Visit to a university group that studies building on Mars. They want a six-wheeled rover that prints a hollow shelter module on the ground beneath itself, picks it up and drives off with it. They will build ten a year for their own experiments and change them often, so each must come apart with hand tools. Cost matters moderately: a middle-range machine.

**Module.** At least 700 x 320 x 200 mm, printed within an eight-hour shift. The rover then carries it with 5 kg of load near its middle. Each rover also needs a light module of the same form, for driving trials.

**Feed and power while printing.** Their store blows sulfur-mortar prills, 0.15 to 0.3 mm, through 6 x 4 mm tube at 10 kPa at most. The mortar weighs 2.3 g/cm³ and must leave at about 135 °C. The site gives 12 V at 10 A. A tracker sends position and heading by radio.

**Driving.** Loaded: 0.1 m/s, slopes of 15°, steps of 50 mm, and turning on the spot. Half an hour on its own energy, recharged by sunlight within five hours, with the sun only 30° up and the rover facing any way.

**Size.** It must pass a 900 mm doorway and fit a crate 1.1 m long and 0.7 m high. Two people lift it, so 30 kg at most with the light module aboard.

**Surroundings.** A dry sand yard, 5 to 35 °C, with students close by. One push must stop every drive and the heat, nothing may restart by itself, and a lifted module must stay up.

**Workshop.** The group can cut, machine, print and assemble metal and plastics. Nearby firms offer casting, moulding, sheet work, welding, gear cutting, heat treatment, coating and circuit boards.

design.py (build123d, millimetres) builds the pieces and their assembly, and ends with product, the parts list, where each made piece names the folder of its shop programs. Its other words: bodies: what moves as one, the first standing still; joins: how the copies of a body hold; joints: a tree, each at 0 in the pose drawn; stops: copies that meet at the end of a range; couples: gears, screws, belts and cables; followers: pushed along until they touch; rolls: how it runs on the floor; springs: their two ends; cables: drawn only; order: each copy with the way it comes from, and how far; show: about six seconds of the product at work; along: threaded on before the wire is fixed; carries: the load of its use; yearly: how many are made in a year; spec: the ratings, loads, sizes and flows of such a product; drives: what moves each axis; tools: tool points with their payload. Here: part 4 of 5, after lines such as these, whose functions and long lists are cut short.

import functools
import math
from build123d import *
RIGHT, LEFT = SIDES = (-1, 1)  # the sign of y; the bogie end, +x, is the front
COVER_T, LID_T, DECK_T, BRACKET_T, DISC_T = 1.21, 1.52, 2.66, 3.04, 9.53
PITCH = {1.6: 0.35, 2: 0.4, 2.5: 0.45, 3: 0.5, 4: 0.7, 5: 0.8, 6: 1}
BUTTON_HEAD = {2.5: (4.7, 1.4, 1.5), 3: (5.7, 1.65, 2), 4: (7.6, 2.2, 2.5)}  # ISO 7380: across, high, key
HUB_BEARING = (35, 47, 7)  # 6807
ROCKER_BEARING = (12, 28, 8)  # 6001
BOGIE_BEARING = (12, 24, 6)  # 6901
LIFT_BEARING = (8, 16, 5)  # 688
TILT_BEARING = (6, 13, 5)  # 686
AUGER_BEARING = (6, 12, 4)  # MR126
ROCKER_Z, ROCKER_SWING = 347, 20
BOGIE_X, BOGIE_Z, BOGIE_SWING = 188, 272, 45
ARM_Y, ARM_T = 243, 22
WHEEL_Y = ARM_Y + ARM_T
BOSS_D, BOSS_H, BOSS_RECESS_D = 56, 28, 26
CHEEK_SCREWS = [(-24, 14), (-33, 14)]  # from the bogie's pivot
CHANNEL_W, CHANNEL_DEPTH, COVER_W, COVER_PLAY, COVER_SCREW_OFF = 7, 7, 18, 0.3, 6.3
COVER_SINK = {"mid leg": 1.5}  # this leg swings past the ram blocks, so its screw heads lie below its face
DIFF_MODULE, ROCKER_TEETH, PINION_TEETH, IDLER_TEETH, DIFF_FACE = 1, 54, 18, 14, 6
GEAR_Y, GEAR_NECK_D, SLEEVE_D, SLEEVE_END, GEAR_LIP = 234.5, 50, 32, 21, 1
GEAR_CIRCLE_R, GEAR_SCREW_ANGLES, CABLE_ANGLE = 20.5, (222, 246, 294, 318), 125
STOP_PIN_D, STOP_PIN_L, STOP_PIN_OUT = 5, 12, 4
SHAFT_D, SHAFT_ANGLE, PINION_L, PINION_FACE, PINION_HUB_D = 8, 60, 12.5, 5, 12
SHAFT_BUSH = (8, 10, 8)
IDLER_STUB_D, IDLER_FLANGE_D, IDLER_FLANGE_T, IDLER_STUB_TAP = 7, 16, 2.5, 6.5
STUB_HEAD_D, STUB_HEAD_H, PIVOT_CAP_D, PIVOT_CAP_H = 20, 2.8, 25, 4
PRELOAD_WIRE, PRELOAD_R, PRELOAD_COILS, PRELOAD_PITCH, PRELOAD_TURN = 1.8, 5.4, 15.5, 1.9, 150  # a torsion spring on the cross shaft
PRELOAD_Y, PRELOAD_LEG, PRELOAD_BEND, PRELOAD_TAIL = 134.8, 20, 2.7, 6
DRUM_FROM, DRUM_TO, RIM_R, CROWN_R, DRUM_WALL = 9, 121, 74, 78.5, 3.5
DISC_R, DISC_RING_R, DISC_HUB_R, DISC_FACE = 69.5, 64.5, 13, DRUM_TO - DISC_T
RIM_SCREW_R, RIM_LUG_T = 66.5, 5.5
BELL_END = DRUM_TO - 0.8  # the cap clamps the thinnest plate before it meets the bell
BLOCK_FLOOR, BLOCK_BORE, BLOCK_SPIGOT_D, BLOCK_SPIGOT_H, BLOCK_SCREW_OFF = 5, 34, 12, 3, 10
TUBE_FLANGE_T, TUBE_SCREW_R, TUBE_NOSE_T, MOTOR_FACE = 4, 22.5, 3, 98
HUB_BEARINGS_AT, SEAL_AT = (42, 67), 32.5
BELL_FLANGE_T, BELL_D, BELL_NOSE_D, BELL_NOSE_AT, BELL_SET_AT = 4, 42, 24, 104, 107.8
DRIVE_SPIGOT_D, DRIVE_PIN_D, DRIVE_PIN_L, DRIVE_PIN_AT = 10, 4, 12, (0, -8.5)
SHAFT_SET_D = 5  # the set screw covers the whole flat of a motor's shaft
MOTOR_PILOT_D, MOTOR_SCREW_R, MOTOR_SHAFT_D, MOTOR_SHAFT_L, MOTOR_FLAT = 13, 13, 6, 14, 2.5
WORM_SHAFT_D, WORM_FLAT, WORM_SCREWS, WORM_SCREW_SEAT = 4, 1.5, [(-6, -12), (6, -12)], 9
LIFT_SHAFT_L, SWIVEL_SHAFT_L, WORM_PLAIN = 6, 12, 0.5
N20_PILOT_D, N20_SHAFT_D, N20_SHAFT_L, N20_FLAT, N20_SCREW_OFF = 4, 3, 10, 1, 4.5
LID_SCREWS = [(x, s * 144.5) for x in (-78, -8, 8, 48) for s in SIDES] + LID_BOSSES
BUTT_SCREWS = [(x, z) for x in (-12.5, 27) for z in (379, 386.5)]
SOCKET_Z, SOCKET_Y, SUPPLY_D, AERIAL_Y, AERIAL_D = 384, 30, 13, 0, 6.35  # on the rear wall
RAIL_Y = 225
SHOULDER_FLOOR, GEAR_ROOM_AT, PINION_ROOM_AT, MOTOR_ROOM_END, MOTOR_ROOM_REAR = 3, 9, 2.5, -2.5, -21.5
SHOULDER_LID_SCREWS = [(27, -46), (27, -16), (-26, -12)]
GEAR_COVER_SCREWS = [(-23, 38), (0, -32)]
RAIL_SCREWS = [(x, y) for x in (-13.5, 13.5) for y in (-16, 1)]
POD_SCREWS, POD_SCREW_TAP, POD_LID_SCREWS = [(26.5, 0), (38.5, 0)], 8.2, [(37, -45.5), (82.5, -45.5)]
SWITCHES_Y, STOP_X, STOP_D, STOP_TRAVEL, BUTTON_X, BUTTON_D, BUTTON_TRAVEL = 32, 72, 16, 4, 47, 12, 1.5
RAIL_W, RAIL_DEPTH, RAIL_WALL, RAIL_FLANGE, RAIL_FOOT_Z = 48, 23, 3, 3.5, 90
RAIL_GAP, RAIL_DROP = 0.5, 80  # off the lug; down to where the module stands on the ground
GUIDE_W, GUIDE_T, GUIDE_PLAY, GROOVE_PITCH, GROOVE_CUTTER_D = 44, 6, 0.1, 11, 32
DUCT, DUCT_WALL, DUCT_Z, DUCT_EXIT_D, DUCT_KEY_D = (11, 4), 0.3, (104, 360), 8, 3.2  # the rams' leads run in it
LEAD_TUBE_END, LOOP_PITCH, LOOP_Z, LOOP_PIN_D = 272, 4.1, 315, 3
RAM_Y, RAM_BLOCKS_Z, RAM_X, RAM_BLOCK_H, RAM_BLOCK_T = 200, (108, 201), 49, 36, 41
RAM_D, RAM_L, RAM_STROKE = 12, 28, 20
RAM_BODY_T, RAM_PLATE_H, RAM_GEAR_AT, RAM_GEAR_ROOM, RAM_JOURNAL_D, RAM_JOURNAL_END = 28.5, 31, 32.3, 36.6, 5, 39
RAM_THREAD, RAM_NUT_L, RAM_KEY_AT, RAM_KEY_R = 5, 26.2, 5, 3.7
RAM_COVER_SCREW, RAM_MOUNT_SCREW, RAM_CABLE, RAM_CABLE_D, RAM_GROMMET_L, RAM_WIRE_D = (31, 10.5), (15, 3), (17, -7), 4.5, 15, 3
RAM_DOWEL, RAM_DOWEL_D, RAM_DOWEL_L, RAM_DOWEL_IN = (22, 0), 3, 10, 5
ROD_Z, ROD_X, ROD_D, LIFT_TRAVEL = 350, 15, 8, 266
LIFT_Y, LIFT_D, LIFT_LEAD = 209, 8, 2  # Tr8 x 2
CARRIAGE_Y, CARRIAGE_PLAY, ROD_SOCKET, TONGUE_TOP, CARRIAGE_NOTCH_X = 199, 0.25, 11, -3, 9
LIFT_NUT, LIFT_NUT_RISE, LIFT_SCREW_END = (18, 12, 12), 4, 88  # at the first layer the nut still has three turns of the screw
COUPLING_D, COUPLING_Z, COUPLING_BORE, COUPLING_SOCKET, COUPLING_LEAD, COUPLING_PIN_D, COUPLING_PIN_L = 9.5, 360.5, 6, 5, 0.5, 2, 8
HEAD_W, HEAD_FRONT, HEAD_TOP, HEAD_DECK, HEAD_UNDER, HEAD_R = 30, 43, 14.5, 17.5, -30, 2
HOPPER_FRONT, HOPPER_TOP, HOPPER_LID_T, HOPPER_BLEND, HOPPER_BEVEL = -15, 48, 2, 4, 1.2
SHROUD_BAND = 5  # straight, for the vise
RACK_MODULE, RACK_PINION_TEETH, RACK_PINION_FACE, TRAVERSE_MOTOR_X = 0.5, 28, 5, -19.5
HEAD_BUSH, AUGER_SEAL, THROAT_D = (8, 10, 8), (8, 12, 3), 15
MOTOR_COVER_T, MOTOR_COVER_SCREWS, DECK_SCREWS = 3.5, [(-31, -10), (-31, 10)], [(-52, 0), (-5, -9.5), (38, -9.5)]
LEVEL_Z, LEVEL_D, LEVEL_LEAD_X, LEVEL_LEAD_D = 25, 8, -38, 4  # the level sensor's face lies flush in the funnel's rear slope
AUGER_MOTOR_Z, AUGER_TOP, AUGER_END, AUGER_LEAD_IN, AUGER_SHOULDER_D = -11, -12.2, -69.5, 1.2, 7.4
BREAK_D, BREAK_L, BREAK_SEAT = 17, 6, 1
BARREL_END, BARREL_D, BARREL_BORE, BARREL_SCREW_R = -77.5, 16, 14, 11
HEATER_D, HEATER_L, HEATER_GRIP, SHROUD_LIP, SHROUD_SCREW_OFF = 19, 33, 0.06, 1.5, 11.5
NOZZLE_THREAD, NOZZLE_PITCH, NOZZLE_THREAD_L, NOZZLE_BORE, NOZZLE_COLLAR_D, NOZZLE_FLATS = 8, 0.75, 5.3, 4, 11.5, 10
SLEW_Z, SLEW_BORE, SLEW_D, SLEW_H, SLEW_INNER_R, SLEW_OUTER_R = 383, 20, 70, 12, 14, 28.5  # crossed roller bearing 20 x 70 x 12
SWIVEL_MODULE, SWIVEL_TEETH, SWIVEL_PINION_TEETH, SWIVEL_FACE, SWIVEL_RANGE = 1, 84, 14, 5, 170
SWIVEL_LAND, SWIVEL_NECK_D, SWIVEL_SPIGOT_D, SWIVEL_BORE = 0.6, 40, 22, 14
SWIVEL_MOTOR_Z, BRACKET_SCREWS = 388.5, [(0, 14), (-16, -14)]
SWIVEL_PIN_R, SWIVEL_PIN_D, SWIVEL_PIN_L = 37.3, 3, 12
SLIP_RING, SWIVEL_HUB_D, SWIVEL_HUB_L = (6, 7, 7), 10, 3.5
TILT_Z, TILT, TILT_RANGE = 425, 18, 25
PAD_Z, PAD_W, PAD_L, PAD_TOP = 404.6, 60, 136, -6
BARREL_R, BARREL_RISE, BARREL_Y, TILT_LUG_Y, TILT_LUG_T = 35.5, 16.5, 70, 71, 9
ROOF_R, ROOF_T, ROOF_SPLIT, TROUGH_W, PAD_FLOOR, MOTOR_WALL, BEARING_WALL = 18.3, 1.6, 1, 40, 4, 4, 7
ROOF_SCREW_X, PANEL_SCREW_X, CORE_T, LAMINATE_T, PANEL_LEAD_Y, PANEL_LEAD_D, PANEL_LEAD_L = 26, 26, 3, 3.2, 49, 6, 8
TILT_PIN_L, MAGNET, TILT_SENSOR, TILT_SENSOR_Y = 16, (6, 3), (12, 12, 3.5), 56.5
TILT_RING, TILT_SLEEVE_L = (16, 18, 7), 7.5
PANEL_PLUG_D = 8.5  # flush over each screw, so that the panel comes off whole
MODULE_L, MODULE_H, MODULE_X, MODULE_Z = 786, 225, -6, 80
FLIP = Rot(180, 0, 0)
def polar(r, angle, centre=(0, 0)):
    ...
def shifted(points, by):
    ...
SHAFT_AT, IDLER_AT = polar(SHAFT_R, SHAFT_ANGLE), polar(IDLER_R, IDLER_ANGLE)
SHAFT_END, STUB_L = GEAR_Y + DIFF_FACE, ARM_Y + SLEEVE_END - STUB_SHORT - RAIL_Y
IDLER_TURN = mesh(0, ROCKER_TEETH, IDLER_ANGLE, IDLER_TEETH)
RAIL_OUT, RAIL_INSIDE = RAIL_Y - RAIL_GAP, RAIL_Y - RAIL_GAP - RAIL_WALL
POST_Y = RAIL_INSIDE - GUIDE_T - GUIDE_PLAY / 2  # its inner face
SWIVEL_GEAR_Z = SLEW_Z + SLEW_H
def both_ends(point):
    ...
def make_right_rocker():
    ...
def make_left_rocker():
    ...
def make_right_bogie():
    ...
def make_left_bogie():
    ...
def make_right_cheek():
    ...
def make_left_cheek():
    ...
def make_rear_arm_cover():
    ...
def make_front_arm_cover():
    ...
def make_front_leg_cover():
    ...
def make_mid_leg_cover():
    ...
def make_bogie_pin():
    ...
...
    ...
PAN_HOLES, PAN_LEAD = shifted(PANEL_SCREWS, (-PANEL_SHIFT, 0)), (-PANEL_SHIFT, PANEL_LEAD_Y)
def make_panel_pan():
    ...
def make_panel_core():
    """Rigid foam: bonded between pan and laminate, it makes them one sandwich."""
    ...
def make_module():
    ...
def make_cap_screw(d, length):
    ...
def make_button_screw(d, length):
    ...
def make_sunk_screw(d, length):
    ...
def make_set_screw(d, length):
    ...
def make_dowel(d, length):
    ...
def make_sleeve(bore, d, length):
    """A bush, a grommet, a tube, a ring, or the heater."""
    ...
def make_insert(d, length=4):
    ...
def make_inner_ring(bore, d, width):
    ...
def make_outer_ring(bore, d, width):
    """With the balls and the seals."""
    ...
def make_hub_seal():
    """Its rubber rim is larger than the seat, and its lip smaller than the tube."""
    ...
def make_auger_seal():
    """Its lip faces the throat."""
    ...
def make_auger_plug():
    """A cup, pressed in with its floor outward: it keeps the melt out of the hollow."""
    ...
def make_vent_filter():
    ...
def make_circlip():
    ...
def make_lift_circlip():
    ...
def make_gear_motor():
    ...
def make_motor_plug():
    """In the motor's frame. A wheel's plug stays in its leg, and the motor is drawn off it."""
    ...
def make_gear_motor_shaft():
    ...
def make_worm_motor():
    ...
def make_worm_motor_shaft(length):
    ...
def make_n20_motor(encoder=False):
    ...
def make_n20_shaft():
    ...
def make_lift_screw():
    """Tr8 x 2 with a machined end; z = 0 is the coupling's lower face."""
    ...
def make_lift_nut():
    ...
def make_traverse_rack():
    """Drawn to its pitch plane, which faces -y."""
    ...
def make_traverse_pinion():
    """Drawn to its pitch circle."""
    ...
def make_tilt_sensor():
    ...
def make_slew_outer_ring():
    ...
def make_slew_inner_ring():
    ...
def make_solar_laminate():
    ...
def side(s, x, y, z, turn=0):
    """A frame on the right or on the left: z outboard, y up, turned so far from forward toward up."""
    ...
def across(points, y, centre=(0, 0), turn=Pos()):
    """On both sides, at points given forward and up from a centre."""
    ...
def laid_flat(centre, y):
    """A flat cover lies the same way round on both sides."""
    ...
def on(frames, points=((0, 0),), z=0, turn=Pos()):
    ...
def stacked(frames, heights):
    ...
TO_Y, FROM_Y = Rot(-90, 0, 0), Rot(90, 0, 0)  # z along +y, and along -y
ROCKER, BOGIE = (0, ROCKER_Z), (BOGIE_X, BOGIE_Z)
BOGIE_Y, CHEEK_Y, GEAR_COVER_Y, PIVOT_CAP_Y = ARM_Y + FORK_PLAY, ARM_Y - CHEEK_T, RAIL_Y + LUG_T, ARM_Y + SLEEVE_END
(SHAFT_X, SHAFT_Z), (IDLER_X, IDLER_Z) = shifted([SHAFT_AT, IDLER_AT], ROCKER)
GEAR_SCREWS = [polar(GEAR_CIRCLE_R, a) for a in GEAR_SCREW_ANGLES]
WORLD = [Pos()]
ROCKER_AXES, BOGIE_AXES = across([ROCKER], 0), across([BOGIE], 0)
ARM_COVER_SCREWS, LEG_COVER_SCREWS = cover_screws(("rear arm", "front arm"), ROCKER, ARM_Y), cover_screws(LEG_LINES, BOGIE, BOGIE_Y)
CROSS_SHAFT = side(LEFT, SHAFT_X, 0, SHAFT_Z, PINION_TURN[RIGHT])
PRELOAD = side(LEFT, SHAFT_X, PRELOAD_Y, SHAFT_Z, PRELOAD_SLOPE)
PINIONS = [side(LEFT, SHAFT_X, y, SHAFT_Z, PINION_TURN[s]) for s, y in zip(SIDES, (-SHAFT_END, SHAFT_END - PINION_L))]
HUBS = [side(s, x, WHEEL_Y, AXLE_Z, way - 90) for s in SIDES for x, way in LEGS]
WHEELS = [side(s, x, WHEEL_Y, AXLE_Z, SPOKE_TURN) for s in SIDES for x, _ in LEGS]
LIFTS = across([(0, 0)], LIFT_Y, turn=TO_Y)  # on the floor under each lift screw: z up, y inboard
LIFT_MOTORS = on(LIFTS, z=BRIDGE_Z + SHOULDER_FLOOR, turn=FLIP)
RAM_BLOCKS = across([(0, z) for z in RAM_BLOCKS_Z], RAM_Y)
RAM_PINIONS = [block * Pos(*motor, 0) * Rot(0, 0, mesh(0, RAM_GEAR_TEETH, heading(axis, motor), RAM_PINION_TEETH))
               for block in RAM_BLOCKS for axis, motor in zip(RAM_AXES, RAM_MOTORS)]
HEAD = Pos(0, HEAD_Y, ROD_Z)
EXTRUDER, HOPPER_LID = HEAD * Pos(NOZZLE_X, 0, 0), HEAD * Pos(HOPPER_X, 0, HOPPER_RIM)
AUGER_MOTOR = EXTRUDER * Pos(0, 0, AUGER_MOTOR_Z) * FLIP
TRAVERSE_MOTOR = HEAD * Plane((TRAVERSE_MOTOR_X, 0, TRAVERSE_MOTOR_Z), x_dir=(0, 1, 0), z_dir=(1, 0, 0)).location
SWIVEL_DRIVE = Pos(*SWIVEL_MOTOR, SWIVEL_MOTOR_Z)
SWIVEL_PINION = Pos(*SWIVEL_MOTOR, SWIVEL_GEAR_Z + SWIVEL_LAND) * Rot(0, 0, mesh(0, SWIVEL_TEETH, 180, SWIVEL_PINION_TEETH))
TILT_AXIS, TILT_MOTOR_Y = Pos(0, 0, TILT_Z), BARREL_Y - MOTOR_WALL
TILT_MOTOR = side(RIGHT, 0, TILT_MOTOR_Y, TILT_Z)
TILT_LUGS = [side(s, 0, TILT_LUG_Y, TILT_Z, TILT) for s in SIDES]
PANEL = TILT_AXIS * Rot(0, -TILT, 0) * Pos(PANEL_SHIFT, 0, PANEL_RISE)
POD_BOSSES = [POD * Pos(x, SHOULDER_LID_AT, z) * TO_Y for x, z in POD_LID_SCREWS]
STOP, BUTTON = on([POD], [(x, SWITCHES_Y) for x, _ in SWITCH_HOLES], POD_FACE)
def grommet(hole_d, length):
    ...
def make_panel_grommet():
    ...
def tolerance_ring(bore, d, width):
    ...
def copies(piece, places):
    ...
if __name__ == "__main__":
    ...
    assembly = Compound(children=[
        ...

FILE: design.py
        # differential
        CROSS_SHAFT * make_cross_shaft(),  # Cross shaft-1
        *copies(make_key(), [CROSS_SHAFT * key_seat(s) for s in SIDES]),  # Key
        PRELOAD * make_preload_spring(),  # Preload spring-1
        CROSS_SHAFT * ANCHOR * make_cap_screw(3, 6),  # Anchor screw-1
        *copies(make_differential_pinion(), PINIONS),  # Differential pinion
        *copies(make_sleeve(SHAFT_BUSH[0], SHAFT_BUSH[1] + 0.03, SHAFT_BUSH[2]), across([SHAFT_AT], RAIL_Y + PINION_ROOM_AT - SHAFT_BUSH[2], ROCKER)),  # Shaft bush
        side(LEFT, IDLER_X, SHAFT_END - PINION_L, IDLER_Z, IDLER_TURN) * make_idler(),  # Idler-1
        side(LEFT, IDLER_X, RAIL_Y + PINION_ROOM_AT - IDLER_FLANGE_T, IDLER_Z) * make_idler_stub(),  # Idler stub-1
        side(LEFT, IDLER_X, RAIL_Y + MOTOR_ROOM_END, IDLER_Z) * FLIP * make_sunk_screw(3, 8),  # Idler screw-1
        # rocker pivots
        *copies(make_rocker_stub(), on(ROCKER_AXES, z=RAIL_Y)),  # Rocker stub
        *copies(make_rocker_gear(), on(ROCKER_AXES, z=GEAR_Y)),  # Rocker gear
        *copies(make_cap_screw(3, 12), across(GEAR_SCREWS, GEAR_Y + 3.2, ROCKER, FLIP)),  # Rocker gear screw
        *copies(grommet(CHANNEL_W, 8), across([polar(GEAR_CIRCLE_R, CABLE_ANGLE)], GEAR_Y, ROCKER)),  # Gear grommet
        *copies(make_dowel(STOP_PIN_D, STOP_PIN_L), across([(0, -GEAR_CIRCLE_R)], GEAR_Y - STOP_PIN_OUT, ROCKER)),  # Stop pin
        *copies(make_inner_ring(*ROCKER_BEARING), stacked(ROCKER_AXES, ROCKER_BEARINGS_Y)),  # Rocker bearing inner ring
        *copies(make_outer_ring(*ROCKER_BEARING), stacked(ROCKER_AXES, ROCKER_BEARINGS_Y)),  # Rocker bearing outer ring
        *copies(make_rocker_spacer(), on(ROCKER_AXES, z=ROCKER_BEARINGS_Y[0] + ROCKER_BEARING[2])),  # Rocker spacer
        *copies(make_stub_spacer(), on(ROCKER_AXES, z=ROCKER_BEARINGS_Y[0] + ROCKER_BEARING[2])),  # Stub spacer
        *copies(make_pivot_cap(), on(ROCKER_AXES, z=PIVOT_CAP_Y)),  # Pivot cap
        *copies(make_sunk_screw(5, 12), on(ROCKER_AXES, z=PIVOT_CAP_Y + PIVOT_CAP_H)),  # Pivot cap screw
        # rockers and bogies
        side(RIGHT, 0, ARM_Y, ROCKER_Z) * make_right_rocker(),  # Right rocker-1
        side(LEFT, 0, ARM_Y, ROCKER_Z) * make_left_rocker(),  # Left rocker-1
        *copies(make_rear_arm_cover(), laid_flat(ROCKER, ARM_Y)),  # Rear arm cover
        *copies(make_front_arm_cover(), laid_flat(ROCKER, ARM_Y)),  # Front arm cover
        *copies(make_button_screw(2.5, 6), ARM_COVER_SCREWS),  # Arm cover screw
        side(RIGHT, BOGIE_X, CHEEK_Y, BOGIE_Z) * make_right_cheek(),  # Right cheek-1
        side(LEFT, BOGIE_X, CHEEK_Y, BOGIE_Z) * make_left_cheek(),  # Left cheek-1
        *copies(make_sunk_screw(3, 12), across(CHEEK_SCREWS, CHEEK_Y, BOGIE, FLIP)),  # Cheek screw
        *copies(make_bogie_pin(), on(BOGIE_AXES, z=ARM_Y + BOSS_H)),  # Bogie pin
        *copies(make_sunk_screw(5, 12), on(BOGIE_AXES, z=CHEEK_Y, turn=FLIP)),  # Bogie pin screw
        *copies(make_inner_ring(*BOGIE_BEARING), stacked(BOGIE_AXES, (BOGIE_Y, WHEEL_Y - BOGIE_BEARING[2]))),  # Bogie bearing inner ring
        *copies(make_outer_ring(*BOGIE_BEARING), stacked(BOGIE_AXES, (BOGIE_Y, WHEEL_Y - BOGIE_BEARING[2]))),  # Bogie bearing outer ring
        *copies(make_bogie_spacer(), on(BOGIE_AXES, z=BOGIE_Y + BOGIE_BEARING[2])),  # Bogie spacer
        side(RIGHT, BOGIE_X, BOGIE_Y, BOGIE_Z) * make_right_bogie(),  # Right bogie-1
        side(LEFT, BOGIE_X, BOGIE_Y, BOGIE_Z) * make_left_bogie(),  # Left bogie-1
        *copies(make_mid_leg_cover(), laid_flat(BOGIE, BOGIE_Y + COVER_SINK["mid leg"])),  # Mid leg cover
        *copies(make_front_leg_cover(), laid_flat(BOGIE, BOGIE_Y)),  # Front leg cover
        *copies(make_button_screw(2.5, 6), LEG_COVER_SCREWS),  # Leg cover screw
        # wheels
        *copies(grommet(CHANNEL_W, ARM_T - CHANNEL_DEPTH + BLOCK_FLOOR), on(HUBS, z=CHANNEL_DEPTH - ARM_T)),  # Leg grommet
        *copies(make_motor_plug(), [*on(HUBS, z=MOTOR_FACE), TILT_MOTOR]),  # Motor plug
        *copies(make_hub_block(), HUBS),  # Hub block
        *copies(make_sunk_screw(5, 12), on(HUBS, BLOCK_SCREWS, BLOCK_FLOOR)),  # Hub block screw
        *copies(make_motor_tube(), HUBS),  # Motor tube
        *copies(make_cap_screw(3, 10), on(HUBS, TUBE_SCREWS, TUBE_FLANGE_TOP)),  # Tube screw
        *copies(make_gear_motor(), on(HUBS, z=MOTOR_FACE)),  # Wheel motor
        *copies(make_gear_motor_shaft(), on(WHEELS, z=MOTOR_FACE)),  # Wheel motor shaft
        *copies(make_sunk_screw(3, 8), on(HUBS, MOTOR_SCREWS, TUBE_END)),  # Wheel motor screw
        *copies(make_hub_shell(), WHEELS),  # Hub shell
        *copies(make_hub_seal(), on(WHEELS, z=SEAL_AT)),  # Hub seal
        *copies(make_inner_ring(*HUB_BEARING), stacked(HUBS, HUB_BEARINGS_AT)),  # Hub bearing inner ring
        *copies(make_outer_ring(*HUB_BEARING), stacked(WHEELS, HUB_BEARINGS_AT)),  # Hub bearing outer ring
        *copies(make_hub_spacer(), on(WHEELS, z=HUB_BEARINGS_AT[0] + HUB_BEARING[2])),  # Hub spacer
        *copies(make_circlip(), on(HUBS, z=CIRCLIP_AT)),  # Circlip
        *copies(make_drive_bell(), WHEELS),  # Drive bell
        *copies(make_dowel(DRIVE_PIN_D, DRIVE_PIN_L), on(WHEELS, [DRIVE_PIN_AT], DISC_FACE - DRIVE_PIN_L / 2)),  # Drive pin
        *copies(make_cap_screw(3, 10), on(WHEELS, SHELL_SCREWS, BELL_FLANGE_TOP)),  # Bell screw
        *copies(make_set_screw(SHAFT_SET_D, 8), on(WHEELS, [(0, MOTOR_FLAT + 8)], BELL_SET_AT, TO_Y)),  # Bell set screw
        *copies(make_right_spoke_disc(), on(WHEELS[:3], z=DISC_FACE)),  # Right spoke disc
        *copies(make_left_spoke_disc(), on(WHEELS[3:], z=DISC_FACE)),  # Left spoke disc
        *copies(make_wheel_drum(), WHEELS),  # Wheel drum
        *copies(make_cap_screw(3, 10), on(WHEELS, RIM_SCREWS, DISC_FACE - RIM_LUG_T, FLIP)),  # Rim screw
        *copies(make_hub_cap(), on(WHEELS, z=DRUM_TO)),  # Hub cap
        # rails and lift
        *copies(make_rail_post(), on(ROCKER_AXES, z=RAIL_Y)),  # Rail post
        *copies(make_sunk_screw(4, 16), across(RAIL_SCREWS, POST_Y, ROCKER, FLIP)),  # Rail screw
        *copies(make_cap_screw(4, 5), across(RAIL_STOPS[1:], POST_Y, ROCKER, FLIP)),  # Rail stop screw
        *copies(make_rail(), across([(0, RAIL_FOOT_Z)], RAIL_OUT)),  # Rail
        *copies(grommet(RAM_CABLE_D, RAM_GROMMET_L), across([(0, z) for z in RAM_BLOCKS_Z], RAIL_INSIDE - GUIDE_T, (-RAM_CABLE[0], RAM_CABLE[1]))),  # Rail grommet
        *copies(make_rail_foot(), across([(0, RAIL_FOOT_Z)], RAIL_OUT)),  # Rail foot
        *copies(make_cap_screw(3, 20), across(FOOT_SCREWS, RAIL_OUT - 20, (0, RAIL_FOOT_Z), FLIP)),  # Foot screw
        *copies(make_lead_duct(), across([(DUCT_X, DUCT_Z[0])], DUCT_Y)),  # Lead duct
        *copies(make_dowel(LOOP_PIN_D + 0.02, DUCT[1]), across([(LOOP_PIN_X, LOOP_Z)], DUCT_Y - DUCT[1] / 2)),  # Loop pin
        *copies(make_inner_ring(*LIFT_BEARING), on(LIFTS, z=LIFT_BEARING_Z)),  # Lift bearing inner ring
        *copies(make_outer_ring(*LIFT_BEARING), on(LIFTS, z=LIFT_BEARING_Z)),  # Lift bearing outer ring
        *copies(make_lift_circlip(), on(LIFTS, z=COUPLING_Z + COUPLING_GROOVE)),  # Lift circlip
        *copies(make_worm_motor(), LIFT_MOTORS),  # Lift motor
        *copies(make_worm_motor_shaft(LIFT_SHAFT_L), on(LIFT_MOTORS, turn=Rot(0, 0, 180))),  # Lift motor shaft
        *copies(make_cap_screw(2, 12), on(LIFT_MOTORS, WORM_SCREWS, -WORM_SCREW_SEAT, FLIP)),  # Lift motor screw
        *copies(make_lift_coupling(), on(LIFTS, z=COUPLING_Z)),  # Lift coupling
        *copies(make_dowel(COUPLING_PIN_D, COUPLING_PIN_L), on(on(LIFTS, z=COUPLING_Z, turn=COUPLING_PIN), z=-(COUPLING_D + COUPLING_PIN_L) / 2)),  # Coupling pin
        *copies(make_lift_screw(), on(LIFTS, z=COUPLING_Z)),  # Lift screw
        *copies(make_lift_nut(), on(LIFTS, z=ROD_Z + LIFT_NUT_RISE)),  # Lift nut
        # gantry and head
        *copies(make_carriage(), across([(0, ROD_Z)], CARRIAGE_Y)),  # Carriage
        *copies(make_set_screw(3, 8), across(RODS, CARRIAGE_Y + ROD_SOCKET / 2, (0, ROD_Z + ROD_D / 2 + 8), TO_Y)),  # Rod set screw
        side(LEFT, ROD_X, 0, ROD_Z) * make_guide_rod(),  # Guide rod-1
        side(LEFT, -ROD_X, 0, ROD_Z) * make_traverse_rack(),  # Traverse rack-1
        HEAD * make_head_body(),  # Head body-1
        *copies(make_sleeve(HEAD_BUSH[0] + 0.03, HEAD_BUSH[1] + 0.03, HEAD_BUSH[2]), [HEAD * Pos(x, y, 0) * TO_Y for y in (-HEAD_W / 2, HEAD_W / 2 - HEAD_BUSH[2]) for x, _ in RODS]),  # Head bush
        TRAVERSE_MOTOR * make_n20_motor(encoder=True),  # Traverse motor-1
        TRAVERSE_MOTOR * make_n20_shaft(),  # Traverse motor shaft-1
        TRAVERSE_MOTOR * Pos(0, 0, -ROD_X - TRAVERSE_MOTOR_X - RACK_PINION_FACE / 2) * make_traverse_pinion(),  # Traverse pinion-1
        HEAD * make_motor_cover(),  # Motor cover-1
        *copies(make_sunk_screw(3, 10), on([HEAD], MOTOR_COVER_SCREWS, HEAD_BELLY - MOTOR_COVER_T, FLIP)),  # Motor cover screw
        HEAD * make_hopper(),  # Hopper-1
        *copies(make_sunk_screw(3, 8), on([HEAD], DECK_SCREWS, HEAD_DECK)),  # Deck screw
        HEAD * LEVEL_BACK * make_dowel(LEVEL_D, LEVEL_D),  # Level sensor-1

        HOPPER_LID * make_hopper_lid(),  # Hopper lid-1
        HOPPER_LID * Pos(0, 0, HOPPER_LID_T) * make_vent_filter(),  # Vent filter-1
        AUGER_MOTOR * make_n20_motor(),  # Auger motor-1
        AUGER_MOTOR * Rot(0, 0, 180) * make_n20_shaft(),  # Auger motor shaft-1
        EXTRUDER * make_auger(),  # Auger-1
        EXTRUDER * Pos(0, 0, AUGER_END) * make_auger_plug(),  # Auger plug-1
        EXTRUDER * Pos(0, 0, AUGER_BEARING_Z) * make_inner_ring(*AUGER_BEARING),  # Auger bearing inner ring-1
        EXTRUDER * Pos(0, 0, AUGER_BEARING_Z) * make_outer_ring(*AUGER_BEARING),  # Auger bearing outer ring-1
        EXTRUDER * Pos(0, 0, THROAT_TOP) * make_auger_seal(),  # Auger seal-1
        EXTRUDER * Pos(0, 0, BREAK_Z) * make_sleeve(BARREL_BORE + 0.1, BREAK_D, BREAK_L),  # Heat break-1
        EXTRUDER * Rot(0, 0, BARREL_TURN) * make_extruder_barrel(),  # Extruder barrel-1
        *copies(make_button_screw(2.5, 12), on([HEAD], BARREL_SCREWS, FLANGE_UNDER, FLIP)),  # Flange screw
        EXTRUDER * Pos(0, 0, HEATER_Z) * make_sleeve(BARREL_D - HEATER_GRIP, HEATER_D, HEATER_L),  # Heater-1
        HEAD * make_head_shroud(),  # Head shroud-1
        *copies(make_cap_screw(2.5, 10), on([HEAD], SHROUD_SCREWS, HEAD_UNDER - SHROUD_BAND, FLIP)),  # Shroud screw
        EXTRUDER * make_nozzle(),  # Nozzle-1
        # rams
        *copies(make_ram_body(), RAM_BLOCKS),  # Ram body
        *copies(make_ram_plate(), on(RAM_BLOCKS, z=RAM_BODY_T)),  # Ram plate
        *copies(grommet(RAM_WIRE_D, LID_T), on(RAM_BLOCKS, both_ends(RAM_WIRE), RAM_BODY_T)),  # Plate grommet
        *copies(make_ram_cover(), RAM_BLOCKS),  # Ram cover
        *copies(make_dowel(RAM_DOWEL_D, RAM_DOWEL_L), on(RAM_BLOCKS, RAM_DOWELS, RAM_PLATE_TOP + RAM_DOWEL_IN - RAM_DOWEL_L)),  # Ram dowel
        *copies(make_cap_screw(3, 20), on(RAM_BLOCKS, both_ends(RAM_COVER_SCREW), 16, FLIP)),  # Ram cover screw
        *copies(make_sunk_screw(4, 14), on(RAM_BLOCKS, both_ends(RAM_MOUNT_SCREW), RAIL_INSIDE - RAM_Y, FLIP)),  # Ram mount screw
        *copies(make_ram_pin(), on(RAM_BLOCKS, RAM_AXES, -RAM_STROKE)),  # Ram pin
        *copies(make_set_screw(3, 12), on(RAM_BLOCKS, shifted(RAM_AXES, (0, -RAM_KEY_R - 12.1)), RAM_KEY_AT, FROM_Y)),  # Ram key screw
        *copies(make_ram_screw(), on(RAM_BLOCKS, RAM_AXES)),  # Ram screw
        *copies(make_ram_pinion(), on(RAM_PINIONS, z=RAM_GEAR_AT)),  # Ram pinion
        *copies(make_n20_motor(), on(RAM_BLOCKS, RAM_MOTORS, RAM_BODY_T)),  # Ram motor
        *copies(make_n20_shaft(), on(RAM_PINIONS, z=RAM_BODY_T)),  # Ram motor shaft
        *copies(make_cap_screw(1.6, 3), on(RAM_BLOCKS, RAM_MOTOR_SCREWS, RAM_PLATE_TOP)),  # Ram motor screw
        # swivel
        Pos(0, 0, SLEW_Z) * make_slew_outer_ring(),  # Swivel bearing outer ring-1
        Pos(0, 0, SLEW_Z) * make_slew_inner_ring(),  # Swivel bearing inner ring-1
        *copies(make_cap_screw(3, 16), on(WORLD, SLEW_SCREWS, SWIVEL_GEAR_Z - 3.3)),  # Swivel bearing screw
        Pos(0, 0, SWIVEL_GEAR_Z) * make_swivel_gear(),  # Swivel gear-1
        Pos(SWIVEL_PIN_R, 0, SWIVEL_GEAR_Z + SWIVEL_LAND + SWIVEL_FACE - SWIVEL_PIN_L) * make_dowel(SWIVEL_PIN_D, SWIVEL_PIN_L),  # Swivel stop pin-1
        SWIVEL_PINION * make_swivel_pinion(),  # Swivel pinion-1
        SWIVEL_PINION * Pos(0, 0, (SWIVEL_FACE - SWIVEL_HUB_L - SLIP_RING[2]) / 2) * tolerance_ring(*SLIP_RING),  # Tolerance ring-1
        SWIVEL_PINION * make_swivel_sleeve(),  # Swivel sleeve-1
        SWIVEL_DRIVE * make_worm_motor(),  # Swivel motor-1
        SWIVEL_PINION * Pos(0, 0, SWIVEL_MOTOR_Z - SWIVEL_GEAR_Z - SWIVEL_LAND) * make_worm_motor_shaft(SWIVEL_SHAFT_L),  # Swivel motor shaft-1
        SWIVEL_DRIVE * make_swivel_bracket(),  # Swivel bracket-1
        *copies(make_cap_screw(2, 12), on([SWIVEL_DRIVE], WORM_SCREWS, -WORM_SCREW_SEAT, FLIP)),  # Swivel motor screw
        *copies(make_sunk_screw(3, 10), on([SWIVEL_DRIVE], BRACKET_SCREWS, BRACKET_T)),  # Bracket screw
        # tilt barrel and panel
        TILT_AXIS * make_tilt_barrel(),  # Tilt barrel-1
        *copies(make_sunk_screw(3, 20), on(WORLD, SWIVEL_SCREWS, PAD_Z + PAD_FLOOR)),  # Barrel screw
        TILT_AXIS * make_barrel_roof(),  # Barrel roof-1
        *copies(make_insert(2.5), on([TILT_AXIS], ROOF_SCREWS, ROOF_SPLIT)),  # Roof insert
        *copies(make_button_screw(2.5, 6), on([TILT_AXIS], ROOF_SCREWS, ROOF_SPLIT + 2)),  # Roof screw
        TILT_MOTOR * make_gear_motor(),  # Tilt motor-1
        side(RIGHT, 0, TILT_MOTOR_Y, TILT_Z, TILT) * make_gear_motor_shaft(),  # Tilt motor shaft-1
        *copies(make_sunk_screw(3, 8), on([side(RIGHT, 0, BARREL_Y, TILT_Z)], MOTOR_SCREWS)),  # Tilt motor screw
        side(LEFT, 0, BARREL_Y - TILT_BEARING[2], TILT_Z) * make_inner_ring(*TILT_BEARING),  # Tilt bearing inner ring-1
        side(LEFT, 0, BARREL_Y - TILT_BEARING[2], TILT_Z) * make_outer_ring(*TILT_BEARING),  # Tilt bearing outer ring-1
        TILT_LUGS[1] * Pos(0, 0, TILT_LUG_T - TILT_PIN_L) * make_dowel(TILT_BEARING[0], TILT_PIN_L),  # Tilt pin-1
        TILT_LUGS[1] * Pos(0, 0, TILT_LUG_T - TILT_PIN_L - MAGNET[1]) * make_dowel(*MAGNET),  # Tilt magnet-1
        side(LEFT, 0, TILT_SENSOR_Y, TILT_Z) * make_tilt_sensor(),  # Tilt sensor-1
        TILT_LUGS[1] * make_tilt_lug(),  # Tilt lug-1
        TILT_LUGS[1] * Pos(0, TILT_BEARING[0] / 2 + 16, TILT_LUG_T / 2) * TO_Y * make_set_screw(SHAFT_SET_D, 16),  # Lug set screw-1
        TILT_LUGS[0] * make_slip_lug(),  # Slip lug-1
        TILT_LUGS[0] * Pos(0, 0, TILT_SLEEVE_L - TILT_RING[2]) * tolerance_ring(*TILT_RING),  # Tilt tolerance ring-1
        TILT_LUGS[0] * make_tilt_sleeve(),  # Tilt sleeve-1
        PANEL * make_panel_pan(),  # Panel pan-1
        *copies(make_button_screw(4, 10), on([PANEL], PAN_HOLES, COVER_T)),  # Panel screw
        PANEL * Pos(*PAN_LEAD, COVER_T) * make_panel_grommet(),  # Panel grommet-1
        PANEL * Pos(*PAN_LEAD, COVER_T + CORE_T - PANEL_LEAD_L) * make_dowel(PANEL_LEAD_D - 0.98, PANEL_LEAD_L),  # Panel lead plug-1
        PANEL * Pos(0, 0, COVER_T) * make_panel_core(),  # Panel core-1
        PANEL * Pos(0, 0, COVER_T + CORE_T) * make_solar_laminate(),  # Solar laminate-1
        *copies(make_dowel(PANEL_PLUG_D + 0.3, 4), on([PANEL], PAN_HOLES, COVER_T + BUTTON_HEAD[4][1])),  # Panel plug
        Pos(MODULE_X, 0, MODULE_Z) * make_module(),  # Module-1
    ])


# The product

PAINT, PLASTIC = "#e4dee2 paint", "#e4dee2 plastic"
MILLED, SHEET = "aluminium 6061-T6", "aluminium 5052-H32"
GEAR_MOTOR = "brushless planetary gear motor 30 x 92, 12 V 40 W, 318:1, 6 N m, with brake, Hall encoder and RS-485 driver"
LIFT_WORM = "worm gear motor with a coreless motor 16 x 28, 12 V 4 W in, 60 rpm, 0.12 N m, with encoder"
SWIVEL_WORM = "worm gear motor with a coreless motor 16 x 28, 12 V 4 W in, 20 rpm, 0.3 N m, with encoder"
N20_MOTOR = "N20 gear motor 12 V 2 W, 100:1, 330 rpm, 0.03 N m"
AUGER_N20 = "N20 gear motor 12 V 2 W, 210:1, 160 rpm, 0.05 N m"
TRAVERSE_N20 = "N20 gear motor 12 V 2 W, 380:1, 85 rpm, 0.1 N m, with encoder"
RACK_SET = "ground round rack 8 x 420, module 0.5, with a pinion of 28 teeth"
LEAD_SCREW = "lead screw Tr8 x 2 with a machined end and bronze block nut"
SLEW_BEARING = "bolted crossed roller bearing 20 x 70 x 12, static 8.35 kN"
STOP_SWITCH = "emergency stop switch 16 mm with a head of 30, twist release, 2 NC, 24 V 1 A"
POWER_SWITCH = "panel push button 12 mm, latching, flush, 2 A"


def made(material, finish, *names, **more):
    return {name: {"folder": name.lower().replace(" ", "_"), "material": material, "finish": finish, **more} for name in names}


def bought(what, *names, **more):
    return {name: {"bought": what, **more} for name in names}


def threads(male, d, points, z0, z1, pitch=None):
    return [{"male": male, "d": d, "pitch": pitch or PITCH[d], "from": [x, y, z0], "to": [x, y, z1]} for x, y in points]


def motor(what, names, grams, tapped=()):
    return {**bought(what, *[f"{name} motor" for name in names], material="steel", finish="steel", grams=grams[0], threads=tapped),
            **bought(what, *[f"{name} motor shaft" for name in names], material="steel", finish="steel", grams=grams[1])}


def rings(name):
    return f"{name} bearing inner ring", f"{name} bearing outer ring"


AXIS = [(0, 0)]
N20_THREADS = threads(False, 1.6, [(0, -N20_SCREW_OFF), (0, N20_SCREW_OFF)], 0, -2)
PIECES = {
    **made(MILLED, PAINT, "Bridge tray", "Right shoulder", "Left shoulder", "Rail", "Rail foot", "Head body", "Right rocker", "Left rocker", "Right bogie", "Left bogie",
           "Right cheek", "Left cheek", "Pivot cap", "Hub block", "Motor tube", "Hub shell", "Right spoke disc", "Left spoke disc", "Ram body", "Ram cover", "Tilt lug", "Slip lug"),
    **made(MILLED, PAINT, "Drive bell", threads=threads(False, 5, AXIS, BELL_END, MOTOR_FACE + MOTOR_SHAFT_L + 0.5)),
    **made("steel C45", PAINT, "Hub cap", threads=threads(True, 5, AXIS, -1.5, -7.5)),
    **made(MILLED, "aluminium", "Rocker spacer", "Stub spacer", "Bogie spacer", "Hub spacer"),
    **made("aluminium 7075-T6", PAINT, "Swivel gear"),
    **made(SHEET, PAINT, "Front bridge lid", "Rear bridge lid", "Right shoulder lid", "Left shoulder lid", "Gear cover", "Rear arm cover", "Front arm cover", "Mid leg cover",
           "Front leg cover", "Pod lid", "Panel pan"),
    **made(SHEET, "aluminium", "Swivel bracket"),
    **made("stainless steel 304", "steel", "Ram plate"),
    **made("case-hardening steel 16MnCr5", "blackened steel", "Rocker gear", "Differential pinion", "Idler"),
    **made("alloy steel 42CrMo4", "blackened steel", "Cross shaft", "Rocker stub", "Idler stub", "Rail post", "Tilt sleeve"),  # the bar is bought quenched and tempered
    **made("steel C45", "blackened steel", "Swivel pinion"),
    **made("spring steel", "steel", "Preload spring"),
    **made("steel C45", "blackened steel", "Ram screw", threads=threads(True, RAM_THREAD, AXIS, *RAM_THREAD_SPAN)),
    **made("steel C45", PAINT, "Bogie pin"),
    **made("hardened shaft steel", "steel", "Guide rod"),
    **made("stainless steel 303", "steel", "Lift coupling", "Swivel sleeve"),
    **made("stainless steel 420", "steel", "Auger"),  # it, the barrel and the nozzle are hardened against the sand in the mortar
    **made("stainless steel 420", "steel", "Extruder barrel", threads=threads(False, NOZZLE_THREAD, AXIS, BARREL_END, BARREL_THREAD_TO, NOZZLE_PITCH)),
    **made("stainless steel 420", "steel", "Nozzle", threads=threads(True, NOZZLE_THREAD, AXIS, BARREL_END + NOZZLE_NECK[1], NOZZLE_TOP, NOZZLE_PITCH)),
    **made("phosphor bronze", "bronze", "Ram pin", threads=threads(False, RAM_THREAD, AXIS, RAM_L, RAM_L - RAM_NUT_L)),
    **made("brass C360", "brass", "Ram pinion", "Lead duct"),
    **made("brass C360", PAINT, "Carriage"),  # its tongues and seats are masked
    **made("PA12", PLASTIC, "Wheel drum", "Hopper", "Hopper lid", "Motor cover", "Switch pod", "Tilt barrel", "Barrel roof", "Hose block"),
    **made("PTFE", PLASTIC, "Head shroud"),
    **made("foam", "dark grey plastic", "Pack pad", "Panel core"),  # the pads are soft, the core is rigid PVC foam
    **made("FR4", "green plastic", "Control board", "Power board"),
    **made("HDPE", PLASTIC, "Module"),
    **motor(GEAR_MOTOR, ("Wheel", "Tilt"), (385, 6), threads(False, 3, MOTOR_SCREWS, 0, -6)),
    **motor(LIFT_WORM, ("Lift",), (58, 1.5)),
    **motor(SWIVEL_WORM, ("Swivel",), (58, 2)),
    **motor(N20_MOTOR, ("Ram",), (9, 1), N20_THREADS),
    **motor(AUGER_N20, ("Auger",), (9, 1), N20_THREADS),
    **motor(TRAVERSE_N20, ("Traverse",), (12, 1), N20_THREADS),
    **bought(RACK_SET, "Traverse rack", material="steel", finish="steel", grams=160),
    **bought(RACK_SET, "Traverse pinion", material="steel", finish="steel", grams=5.7),
    **bought(LEAD_SCREW, "Lift screw", material="stainless steel", finish="steel", grams=86),
    **bought(LEAD_SCREW, "Lift nut", material="bronze", finish="bronze", grams=14),
    **bought(SLEW_BEARING, "Swivel bearing outer ring", material="steel", finish="steel", grams=205),
    **bought(SLEW_BEARING, "Swivel bearing inner ring", material="steel", finish="steel", grams=85,
             threads=threads(False, 3, SWIVEL_SCREWS, SLEW_H, 0)),
    **bought("sealed ball bearing 6807-2RS, 35 x 47 x 7", "Hub bearing inner ring", material="steel", finish="steel", grams=10),
    **bought("sealed ball bearing 6807-2RS, 35 x 47 x 7", "Hub bearing outer ring", material="steel", finish="steel", grams=19),
    **bought("BEARING 6001", *rings("Rocker")),
    **bought("BEARING 6901", *rings("Bogie")),
    **bought("BEARING 688", *rings("Lift")),
    **bought("BEARING 686", *rings("Tilt")),
    **bought("shaft seal DIN 3760 A 38 x 50 x 7, NBR", "Hub seal", material="rubber NBR", finish="black rubber", grams=9),
    **bought("shaft circlip DIN 471 35 x 1.5, groove 33 x 1.6", "Circlip", material="spring steel", finish="blackened steel", grams=4, flexible=True),
    **bought("shaft circlip DIN 471 8 x 0.8, groove 7.6 x 0.9", "Lift circlip", material="spring steel", finish="blackened steel", grams=0.2, flexible=True),
    **bought("wrapped composite bush 8 x 10 x 8", "Shaft bush", "Head bush", material="steel", finish="steel", grams=1.7),
    **bought("sealed ball bearing MR126-2RS, 6 x 12 x 4, static 290 N", "Auger bearing inner ring", material="steel", finish="steel", grams=0.6),
    **bought("sealed ball bearing MR126-2RS, 6 x 12 x 4, static 290 N", "Auger bearing outer ring", material="steel", finish="steel", grams=1.1),
    **bought("lip seal G 8 x 12 x 3, FKM", "Auger seal", material="rubber FKM", finish="black rubber", grams=0.4),
    **bought("cup plug 11 x 4, stainless", "Auger plug", material="stainless steel", finish="steel", grams=1.2),
    **bought("barbed push-in cartridge for tube of 6, bore 4, for a reamed hole of 10 in plastic", "Hose cartridge", material="brass", finish="steel", grams=3),
    **bought("tolerance ring 16 x 18 x 7, slipping at 5 N m", "Tilt tolerance ring", material="stainless steel", finish="steel", grams=0.8),
    **bought("tolerance ring 6 x 7 x 7, slipping at 0.45 N m", "Tolerance ring", material="stainless steel", finish="steel", grams=0.2),
    **bought("zirconia tube 14.1 x 17 x 6", "Heat break", material="ceramic", finish="white plastic", grams=2.5),
    **bought("sintered 316L filter sheet 23 x 24 x 1, pores of 40 um", "Vent filter", material="stainless steel", finish="steel", grams=2.4),
    **bought("capacitive level sensor 8 x 8, flush, range 2 mm, 5 V", "Level sensor", material="PBT", finish="black plastic", grams=1),
    **bought("potted magnetic angle sensor 12 x 12, absolute, 5 V", "Tilt sensor", material="PBT", finish="black plastic", grams=1),
    **bought("diametric neodymium magnet 6 x 3", "Tilt magnet", material="steel", finish="steel", grams=0.6),
    **bought("moulded keyed plug 6 mm, 4 poles, 3 A", "Motor plug", material="PA6", finish="black plastic", grams=0.8),
    **bought("moulded keyed plug 5 mm, 2 poles, 3 A", "Panel lead plug", material="PA6", finish="black plastic", grams=0.4),
    **bought("nylon sleeve grommet 13 x 14 x 10", "Tray grommet", material="PA6", finish=PLASTIC, grams=0.3),
    **bought("nylon sleeve grommet 9 x 10 x 5", "Shoulder grommet", material="PA6", finish=PLASTIC, grams=0.1),
    **bought("nylon sleeve grommet 6.5 x 7.5 x 4", "Cord grommet", material="PA6", finish=PLASTIC, grams=0.1),
    **bought("nylon sleeve grommet 6 x 7 x 8", "Gear grommet", material="PA6", finish=PLASTIC, grams=0.1),
    **bought("nylon sleeve grommet 6 x 7 x 20", "Leg grommet", material="PA6", finish=PLASTIC, grams=0.2),
    **bought("nylon tube 3 x 2, 100 long", "Lead tube", material="PA6", finish=PLASTIC, grams=0.4),
    **bought("flanged nylon grommet 5 x 6 x 3, flange 9.5", "Panel grommet", material="PA6", finish=PLASTIC, grams=0.1),
    **bought("nylon sleeve grommet 3.5 x 4.5 x 15", "Rail grommet", material="PA6", finish=PLASTIC, grams=0.1),
    **bought("nylon sleeve grommet 2 x 3 x 1.5", "Plate grommet", material="PA6", finish=PLASTIC, grams=0.01),
    **bought("cable tie 2.5 x 100, nylon, 80 N", "Cord tie", material="PA6", finish=PLASTIC, grams=0.3, flexible=True),
    **bought("silicone plug for a hole of 8.5, 4 long", "Panel plug", material="silicone", finish=PLASTIC, grams=0.3),
    **bought("parallel key DIN6885 A 2 x 2 x 10, steel C45", "Key", material="steel C45", finish="steel", grams=0.3),
    **bought("coil heater 16 x 19 x 33, wound undersize to grip its barrel, 12 V 100 W, with thermistor and thermal fuse", "Heater", material="stainless steel", finish="steel", grams=15),
    **bought("lithium-polymer battery pack in a hard ABS case, 11.1 V 2.5 Ah 20 A, with protection, balancer, charge control and thermistor", "Battery pack", material="ABS", finish="blue plastic", grams=200),
    **bought("solar laminate 674 x 442 with four holes, 18 V 50 W, with blocking diode and socket", "Solar laminate", material="plastic", finish=PLASTIC, grams=850),
    **bought(STOP_SWITCH, "Emergency stop", material="PA6", finish="black plastic", grams=5, threads=threads(True, 16, AXIS, -0.5, -9.5, 1)),
    **bought(STOP_SWITCH, "Stop head", material="PA6", finish="red plastic", grams=9),
    **bought(STOP_SWITCH, "Stop contacts", material="PA6", finish="grey plastic", grams=5),
    **bought(STOP_SWITCH, "Stop nut", material="PA6", finish="grey plastic", grams=1.5, threads=threads(False, 16, AXIS, 0, -4, 1)),
    **bought(POWER_SWITCH, "Power button", material="stainless steel", finish="steel", grams=5, threads=threads(True, 12, AXIS, 0, -12, 0.75)),
    **bought(POWER_SWITCH, "Button cap", material="stainless steel", finish="steel", grams=0.8),
    **bought("keyed panel socket, 2 poles of 13 A and 2 for a signal, 24 V", "Supply socket", material="brass", finish="steel", grams=10, threads=threads(True, SUPPLY_D, AXIS, 0, -9, 1)),
    **bought("panel nut M13 x 1", "Socket nut", material="brass", finish="steel", grams=2, threads=threads(False, SUPPLY_D, AXIS, 0, -3, 1)),
    **bought("stub aerial 2.4 GHz with bulkhead thread 1/4-36", "Aerial", material="ABS", finish="black plastic", grams=5, threads=threads(True, AERIAL_D, AXIS, 0, -9, 25.4 / 36)),
    **bought("panel nut 1/4-36", "Aerial nut", material="brass", finish="steel", grams=0.4, threads=threads(False, AERIAL_D, AXIS, 0, -2, 25.4 / 36)),
    **bought("panel nut M12 x 0.75", "Panel nut", material="brass", finish="steel", grams=1.1, threads=threads(False, 12, AXIS, 0, -3, 0.75)),
    **bought("parallel pin 3 x 4, brass", "Loop pin", material="brass", finish="brass", grams=0.2),
    **bought("hardened dowel pin 5 m6 x 12, steel, ISO 8734", "Stop pin", material="hardened steel", finish="steel", grams=1.8),
    # Every screw and set screw, and each hub cap, goes in with medium thread-locking compound; gears and lead screws are greased
    **bought("ISO4762 M1.6x3", "Ram motor screw"),
    **bought("ISO4762 M2x12", "Lift motor screw", "Swivel motor screw"),
    **bought("ISO4762 M2.5x10", "Shroud screw"),
    **bought("ISO4762 M3x6", "Anchor screw"),
    **bought("ISO4762 M3x10", "Tube screw", "Bell screw", "Rim screw"),
    **bought("ISO4762 M3x12", "Rocker gear screw"),
    **bought("ISO4762 M3x16", "Swivel bearing screw"),
    **bought("ISO4762 M3x20", "Ram cover screw", "Foot screw"),
    **bought("ISO4762 M4x5", "Rail stop screw"),
    **bought("ISO4762 M4x8", "Hose block screw"),
    **bought("ISO4762 M4x12", "Pod screw"),
    **bought("ISO4762 M4x20", "Shoulder screw"),
    **bought("ISO7380 M2.5x6", "Shoulder lid screw", "Gear cover screw", "Arm cover screw", "Leg cover screw", "Pod lid screw", "Roof screw"),
    **bought("ISO7380 M2.5x12", "Flange screw"),
    **bought("ISO7380 M3x6", "Board screw"),
    **bought("ISO7380 M4x10", "Panel screw"),
    **bought("ISO10642 M3x8", "Bridge lid screw", "Wheel motor screw", "Tilt motor screw", "Idler screw", "Deck screw"),
    **bought("ISO10642 M3x10", "Bracket screw", "Motor cover screw"),
    **bought("ISO10642 M3x12", "Cheek screw"),
    **bought("ISO10642 M3x20", "Barrel screw"),
    **bought("ISO10642 M4x14", "Ram mount screw"),
    **bought("ISO10642 M4x16", "Rail screw"),
    **bought("ISO10642 M5x12", "Pivot cap screw", "Bogie pin screw", "Hub block screw"),
    **bought("ISO4026 M3x8", "Rod set screw"),
    **bought("ISO4026 M3x12", "Ram key screw"),
    **bought("ISO4026 M5x8", "Bell set screw"),
    **bought("ISO4026 M5x16", "Lug set screw"),
    **bought("ISO2338 2x8", "Coupling pin"),
    **bought("ISO2338 3x8", "Shoulder dowel"),
    **bought("ISO2338 3x10", "Ram dowel"),
    **bought("ISO2338 3x12", "Swivel stop pin"),
    **bought("ISO2338 4x12", "Drive pin"),
    **bought("ISO2338 6x16", "Tilt pin"),
    **bought("INSERT M2.5x4", "Pod insert", "Roof insert"),
}

# How many copies a side, a wheel, a ram block or the whole machine has, where it is more than one
SETS = {name: len(points) for name, points in {
    "Bridge lid screw": LID_SCREWS, "Battery pack": PACKS, "Pack pad": PACKS, "Board screw": BOARD_SCREWS, "Shoulder screw": BUTT_SCREWS,
    "Shoulder lid screw": SHOULDER_LID_SCREWS, "Gear cover screw": GEAR_COVER_SCREWS, "Rocker gear screw": GEAR_SCREWS, "Arm cover screw": ARM_COVER_SCREWS[::2],
    "Leg cover screw": LEG_COVER_SCREWS[::2], "Cheek screw": CHEEK_SCREWS, "Hub block screw": BLOCK_SCREWS, "Tube screw": TUBE_SCREWS, "Wheel motor screw": MOTOR_SCREWS,
    "Bell screw": SHELL_SCREWS, "Rim screw": RIM_SCREWS, "Rail screw": RAIL_SCREWS, "Rail grommet": RAM_BLOCKS_Z, "Foot screw": FOOT_SCREWS, "Lift motor screw": WORM_SCREWS,
    "Rod set screw": RODS, "Head bush": RODS, "Motor cover screw": MOTOR_COVER_SCREWS, "Deck screw": DECK_SCREWS, "Flange screw": BARREL_SCREWS, "Shroud screw": SHROUD_SCREWS,
    "Pod screw": POD_SCREWS, "Pod insert": POD_BOSSES, "Pod lid screw": POD_BOSSES, "Ram cover screw": RAM_AXES, "Ram mount screw": RAM_AXES, "Ram dowel": RAM_DOWELS,
    "Ram motor screw": SIDES, "Plate grommet": SIDES, "Swivel bearing screw": SLEW_SCREWS, "Swivel motor screw": WORM_SCREWS, "Bracket screw": BRACKET_SCREWS, "Barrel screw": SWIVEL_SCREWS,
    "Roof insert": ROOF_SCREWS, "Roof screw": ROOF_SCREWS, "Tilt motor screw": MOTOR_SCREWS, "Panel screw": PAN_HOLES, "Panel plug": PAN_HOLES,
    "Hose block screw": HOSE_SCREWS,
}.items()}
HAND = ("Right", "Left")
WHEEL_NAMES = [f"{hand.lower()} {place} wheel" for hand in HAND for place in ("rear", "middle", "front")]
RAMS = [f"ram {n + 1}" for n in range(len(RAM_PINIONS))]
UPWARD, DOWNWARD, FORWARD, BACKWARD, LEFTWARD, RIGHTWARD = (0, 0, 1), (0, 0, -1), (1, 0, 0), (-1, 0, 0), (0, 1, 0), (0, -1, 0)
OUT, IN = (RIGHTWARD, LEFTWARD), (LEFTWARD, RIGHTWARD)


def of(k, *names):
    """The copies that belong to side, wheel, block, ram or bearing k, or to each of several."""
    return [f"{name}-{n * SETS.get(name, 1) + i + 1}" for n in (k if isinstance(k, (range, tuple)) else (k,)) for name in names for i in range(SETS.get(name, 1))]


def one(k, name):
    return of(k, name)[0]


def twin(k):
    """The two bearings of pivot or wheel k; the two rams of block k."""
    return 2 * k, 2 * k + 1


def spoke_disc(w):
    return one(w % 3, f"{HAND[w // 3]} spoke disc")


def hub(w):
    return of(w, "Leg grommet", "Motor plug", "Hub block", "Hub block screw", "Motor tube", "Tube screw", "Wheel motor", "Wheel motor screw", "Circlip") + of(twin(w), "Hub bearing inner ring")


def where(place):
    return list(place.position)


BODIES = {"frame": ["Bridge tray-1"], "cross shaft": ["Cross shaft-1", "Anchor screw-1", *of((0, 1), "Key", "Differential pinion")], "idler": ["Idler-1"]}
JOINTS, STOPS, COUPLES, DRIVES, FOLLOWERS = [], [], [], [], []
JOINS = [["Hopper lid-1", "Hopper-1", "snap"], ["Vent filter-1", "Hopper lid-1", "glue"], ["Level sensor-1", "Hopper-1", "glue"], ["Traverse pinion-1", "Traverse motor shaft-1", "glue"],
         ["Swivel sleeve-1", "Swivel motor shaft-1", "glue"], ["Tolerance ring-1", "Swivel sleeve-1", "press"], ["Swivel pinion-1", "Tolerance ring-1", "press"],
         ["Swivel stop pin-1", "Swivel gear-1", "press"], ["Tilt magnet-1", "Tilt pin-1", "glue"], ["Tilt sensor-1", "Tilt barrel-1", "glue"], ["Motor plug-7", "Tilt motor-1", "press"],
         ["Tilt bearing outer ring-1", "Tilt barrel-1", "glue"], ["Panel core-1", "Panel pan-1", "glue"], ["Solar laminate-1", "Panel core-1", "glue"],
         ["Panel grommet-1", "Panel pan-1", "glue"], ["Panel lead plug-1", "Panel grommet-1", "press"], ["Cord grommet-1", "Bridge tray-1", "glue"], ["Cord grommet-2", "Head body-1", "glue"],
         ["Tilt bearing inner ring-1", "Tilt pin-1", "press"],  # the pin is m6
         *[[copy, "Head body-1", "press"] for copy in [*of((0, 1), "Head bush"), "Auger bearing outer ring-1", "Auger seal-1"]],
         ["Auger plug-1", "Auger-1", "press"], ["Heater-1", "Extruder barrel-1", "press"],
         *[[f"Hose cartridge-{n + 1}", piece, "press"] for n, piece in enumerate(("Hose block-1", "Hose block-1", "Hopper-1"))],
         ["Tilt sleeve-1", "Tilt motor shaft-1", "glue"], ["Tilt tolerance ring-1", "Tilt sleeve-1", "press"], ["Slip lug-1", "Tilt tolerance ring-1", "press"],
         *[[copy, "Cross shaft-1", "glue"] for copy in of((0, 1), "Differential pinion")],
         *[[copy, "Solar laminate-1", "press"] for copy in of(0, "Panel plug")],
         *[[copy, piece, "press"] for name, piece in (("Pod", "Switch pod-1"), ("Roof", "Tilt barrel-1")) for copy in of(0, f"{name} insert")],  # knurled, and melted in
         *[[pad, pack, "glue"] for pad, pack in zip(of(0, "Pack pad"), of(0, "Battery pack"))]]


def joint(name, kind, carrier, place, axis, span=None, **more):
    JOINTS.append({"name": name, "type": kind, "on": carrier, "moves": name, "at": where(place), "axis": axis, **({"range": span} if span else {}), **more})


def stops(name, ends, *pairs):
    STOPS.extend({"joint": name, "at": end, "between": pair} for end, pair in zip(ends, pairs * 2))


def couple(follower, driver, ratio, between, **more):
    COUPLES.append({"follows": follower, "drive": driver, "ratio": ratio, "between": between, **more})


def drive(name, by, rated, peak, speed, **more):
    DRIVES.append({"joint": name, "by": by, "rated": rated, "peak": peak, "speed": speed, **more})


# Switches
for name, place, travel, moving in (("stop", STOP, STOP_TRAVEL, "Stop head-1"), ("button", BUTTON, BUTTON_TRAVEL, "Button cap-1")):
    BODIES[name] = [moving]
    joint(name, "slide", "frame", place, RIGHTWARD, [0, travel])

# Suspension
for k, hand in enumerate(HAND):
    rocker, bogie, block = f"{hand.lower()} rocker", f"{hand.lower()} bogie", f"{hand} shoulder-1"
    BODIES[rocker] = [f"{hand} rocker-1", f"{hand} cheek-1", *hub(3 * k), *of(twin(k), "Rocker bearing outer ring", "Bogie bearing inner ring"),
                      *of(k, "Rocker gear", "Rocker gear screw", "Gear grommet", "Stop pin", "Rocker spacer", "Rear arm cover", "Front arm cover", "Arm cover screw",
                          "Cheek screw", "Bogie pin", "Bogie pin screw", "Bogie spacer")]
    BODIES[bogie] = [f"{hand} bogie-1", *hub(3 * k + 1), *hub(3 * k + 2), *of(twin(k), "Bogie bearing outer ring"), *of(k, "Mid leg cover", "Front leg cover", "Leg cover screw")]
    joint(rocker, "hinge", "frame", ROCKER_AXES[k] * Pos(0, 0, ARM_Y), RIGHTWARD, [-ROCKER_SWING, ROCKER_SWING], holds_by="load")
    joint(bogie, "hinge", rocker, BOGIE_AXES[k] * Pos(0, 0, BOGIE_Y), RIGHTWARD, [-BOGIE_SWING, BOGIE_SWING], holds_by="load")
    stops(rocker, (-ROCKER_SWING, ROCKER_SWING), [one(k, "Stop pin"), block])
    stops(bogie, (-BOGIE_SWING, BOGIE_SWING), [f"{hand} bogie-1", f"{hand} rocker-1"])
    JOINS += [[copy, block, "press"] for copy in of(k, "Rocker stub", "Shaft bush", "Shoulder dowel")]
    JOINS += [[copy, wall, "glue"] for name, wall in (("Tray", "Bridge tray-1"), ("Shoulder", block), ("Gear", one(k, "Rocker gear")), ("Rail", one(k, "Rail")))
              for copy in of(k, f"{name} grommet")]
    JOINS += [[copy, one(k, "Rocker gear"), "press"] for copy in of(twin(k), "Rocker bearing outer ring") + of(k, "Stop pin")]
    JOINS += [[copy, f"{hand} bogie-1", "press"] for copy in of(twin(k), "Bogie bearing outer ring")]
joint("cross shaft", "hinge", "frame", CROSS_SHAFT, RIGHTWARD)
joint("idler", "hinge", "frame", Pos(IDLER_X, GEAR_Y, IDLER_Z), RIGHTWARD)
couple("cross shaft", "right rocker", -ROCKER_TEETH / PINION_TEETH, ["Differential pinion-1", "Rocker gear-1"])
couple("idler", "cross shaft", -PINION_TEETH / IDLER_TEETH, ["Idler-1", "Differential pinion-2"])
couple("left rocker", "idler", -IDLER_TEETH / ROCKER_TEETH, ["Rocker gear-2", "Idler-1"])
SPRINGS = [{"copy": "Preload spring-1", "from": ["frame", where(PRELOAD * Pos(PRELOAD_LEG, -PRELOAD_R, 0))], "to": ["cross shaft", where(PRELOAD * Pos(PRELOAD_END))]}]

# Wheels
for w, name in enumerate(WHEEL_NAMES):
    BODIES[name] = [spoke_disc(w), *of(twin(w), "Hub bearing outer ring"),
                    *of(w, "Wheel drum", "Wheel motor shaft", "Hub shell", "Hub seal", "Hub spacer", "Drive bell", "Drive pin", "Bell screw", "Bell set screw", "Rim screw", "Hub cap")]
    arm = "bogie" if w % 3 else "rocker"
    joint(name, "hinge", f"{HAND[w // 3].lower()} {arm}", WHEELS[w] * Pos(0, 0, HUB_BEARINGS_AT[1]), LEFTWARD)
    drive(name, of(w, "Wheel motor", "Wheel motor shaft"), 2.2, 6, 160, brake=True)
    JOINS += [[copy, one(w, "Hub shell"), "press"] for copy in of(twin(w), "Hub bearing outer ring") + of(w, "Hub seal")]
    JOINS += [[one(w, "Circlip"), one(w, "Motor tube"), "snap"], [one(w, "Leg grommet"), f"{HAND[w // 3]} {arm}-1", "glue"]]
    JOINS += [[*of(w, "Drive pin", "Drive bell"), "press"], [*of(w, "Motor plug", "Leg grommet"), "glue"]]

# Lift. For the first 80 the rails sink with the carriages, and set the module on the ground; after that the carriages run on alone, with the rams drawn in.
# Each axis finds its zero by running against a stop, which its driver feels.
RAMS_IN, SET_DOWN = dict.fromkeys(RAMS, RAM_STROKE), {"lift": -RAIL_DROP}
BODIES["lift"] = ["Guide rod-1", "Traverse rack-1", *of((0, 1), "Carriage", "Lift nut", "Rod set screw")]
joint("lift", "slide", "frame", Pos(0, 0, ROD_Z), UPWARD, [-LIFT_TRAVEL, 0], after=RAMS_IN)
stops("lift", (-LIFT_TRAVEL, 0), ["Carriage-1", "Rail foot-1"], ["Carriage-1", "Right shoulder-1"])
for k, hand in enumerate(HAND):
    screw, rail = f"{hand.lower()} lift screw", f"{hand.lower()} rail"
    BODIES[screw] = of(k, "Lift screw", "Lift coupling", "Coupling pin", "Lift motor shaft", "Lift bearing inner ring", "Lift circlip")
    BODIES[rail] = (of(k, "Rail", "Rail grommet", "Rail foot", "Foot screw", "Lead duct", "Loop pin") + of(range(4 * k, 4 * k + 4), "Ram key screw", "Ram motor", "Ram motor screw")
                    + of(twin(k), "Ram body", "Ram plate", "Plate grommet", "Ram cover", "Ram dowel", "Ram cover screw", "Ram mount screw"))
    joint(screw, "hinge", "frame", LIFT_MOTORS[k], UPWARD)
    joint(rail, "slide", "frame", ROCKER_AXES[k] * Pos(0, 0, POST_Y + GUIDE_T / 2), UPWARD, [-RAIL_DROP, 0])
    stops(rail, (-RAIL_DROP, 0), of(k, "Rail", "Rail stop screw"), [one(k, "Rail"), f"{hand} shoulder-1"])
    FOLLOWERS.append({"joint": rail, "between": of(k, "Rail", "Carriage"), "toward": -1})
    couple(screw, "lift", -360 / LIFT_LEAD, of(k, "Lift screw", "Lift nut"), unit=True)
    drive("lift", of(k, "Lift motor", "Lift motor shaft"), 120, 140, 2)  # 0.105 N m at the screw; stalled, they could give 330 N: the driver holds them back, for fingers
    JOINS += [[one(k, "Lift bearing outer ring"), f"{hand} shoulder-1", "press"], [*of(k, "Coupling pin", "Lift coupling"), "press"], [*of(k, "Lift circlip", "Lift coupling"), "snap"]]
    JOINS += [[one(k, "Lead tube"), f"{hand} shoulder-1", "glue"], [*of(k, "Lead duct", "Rail"), "glue"], [*of(k, "Loop pin", "Lead duct"), "press"]]
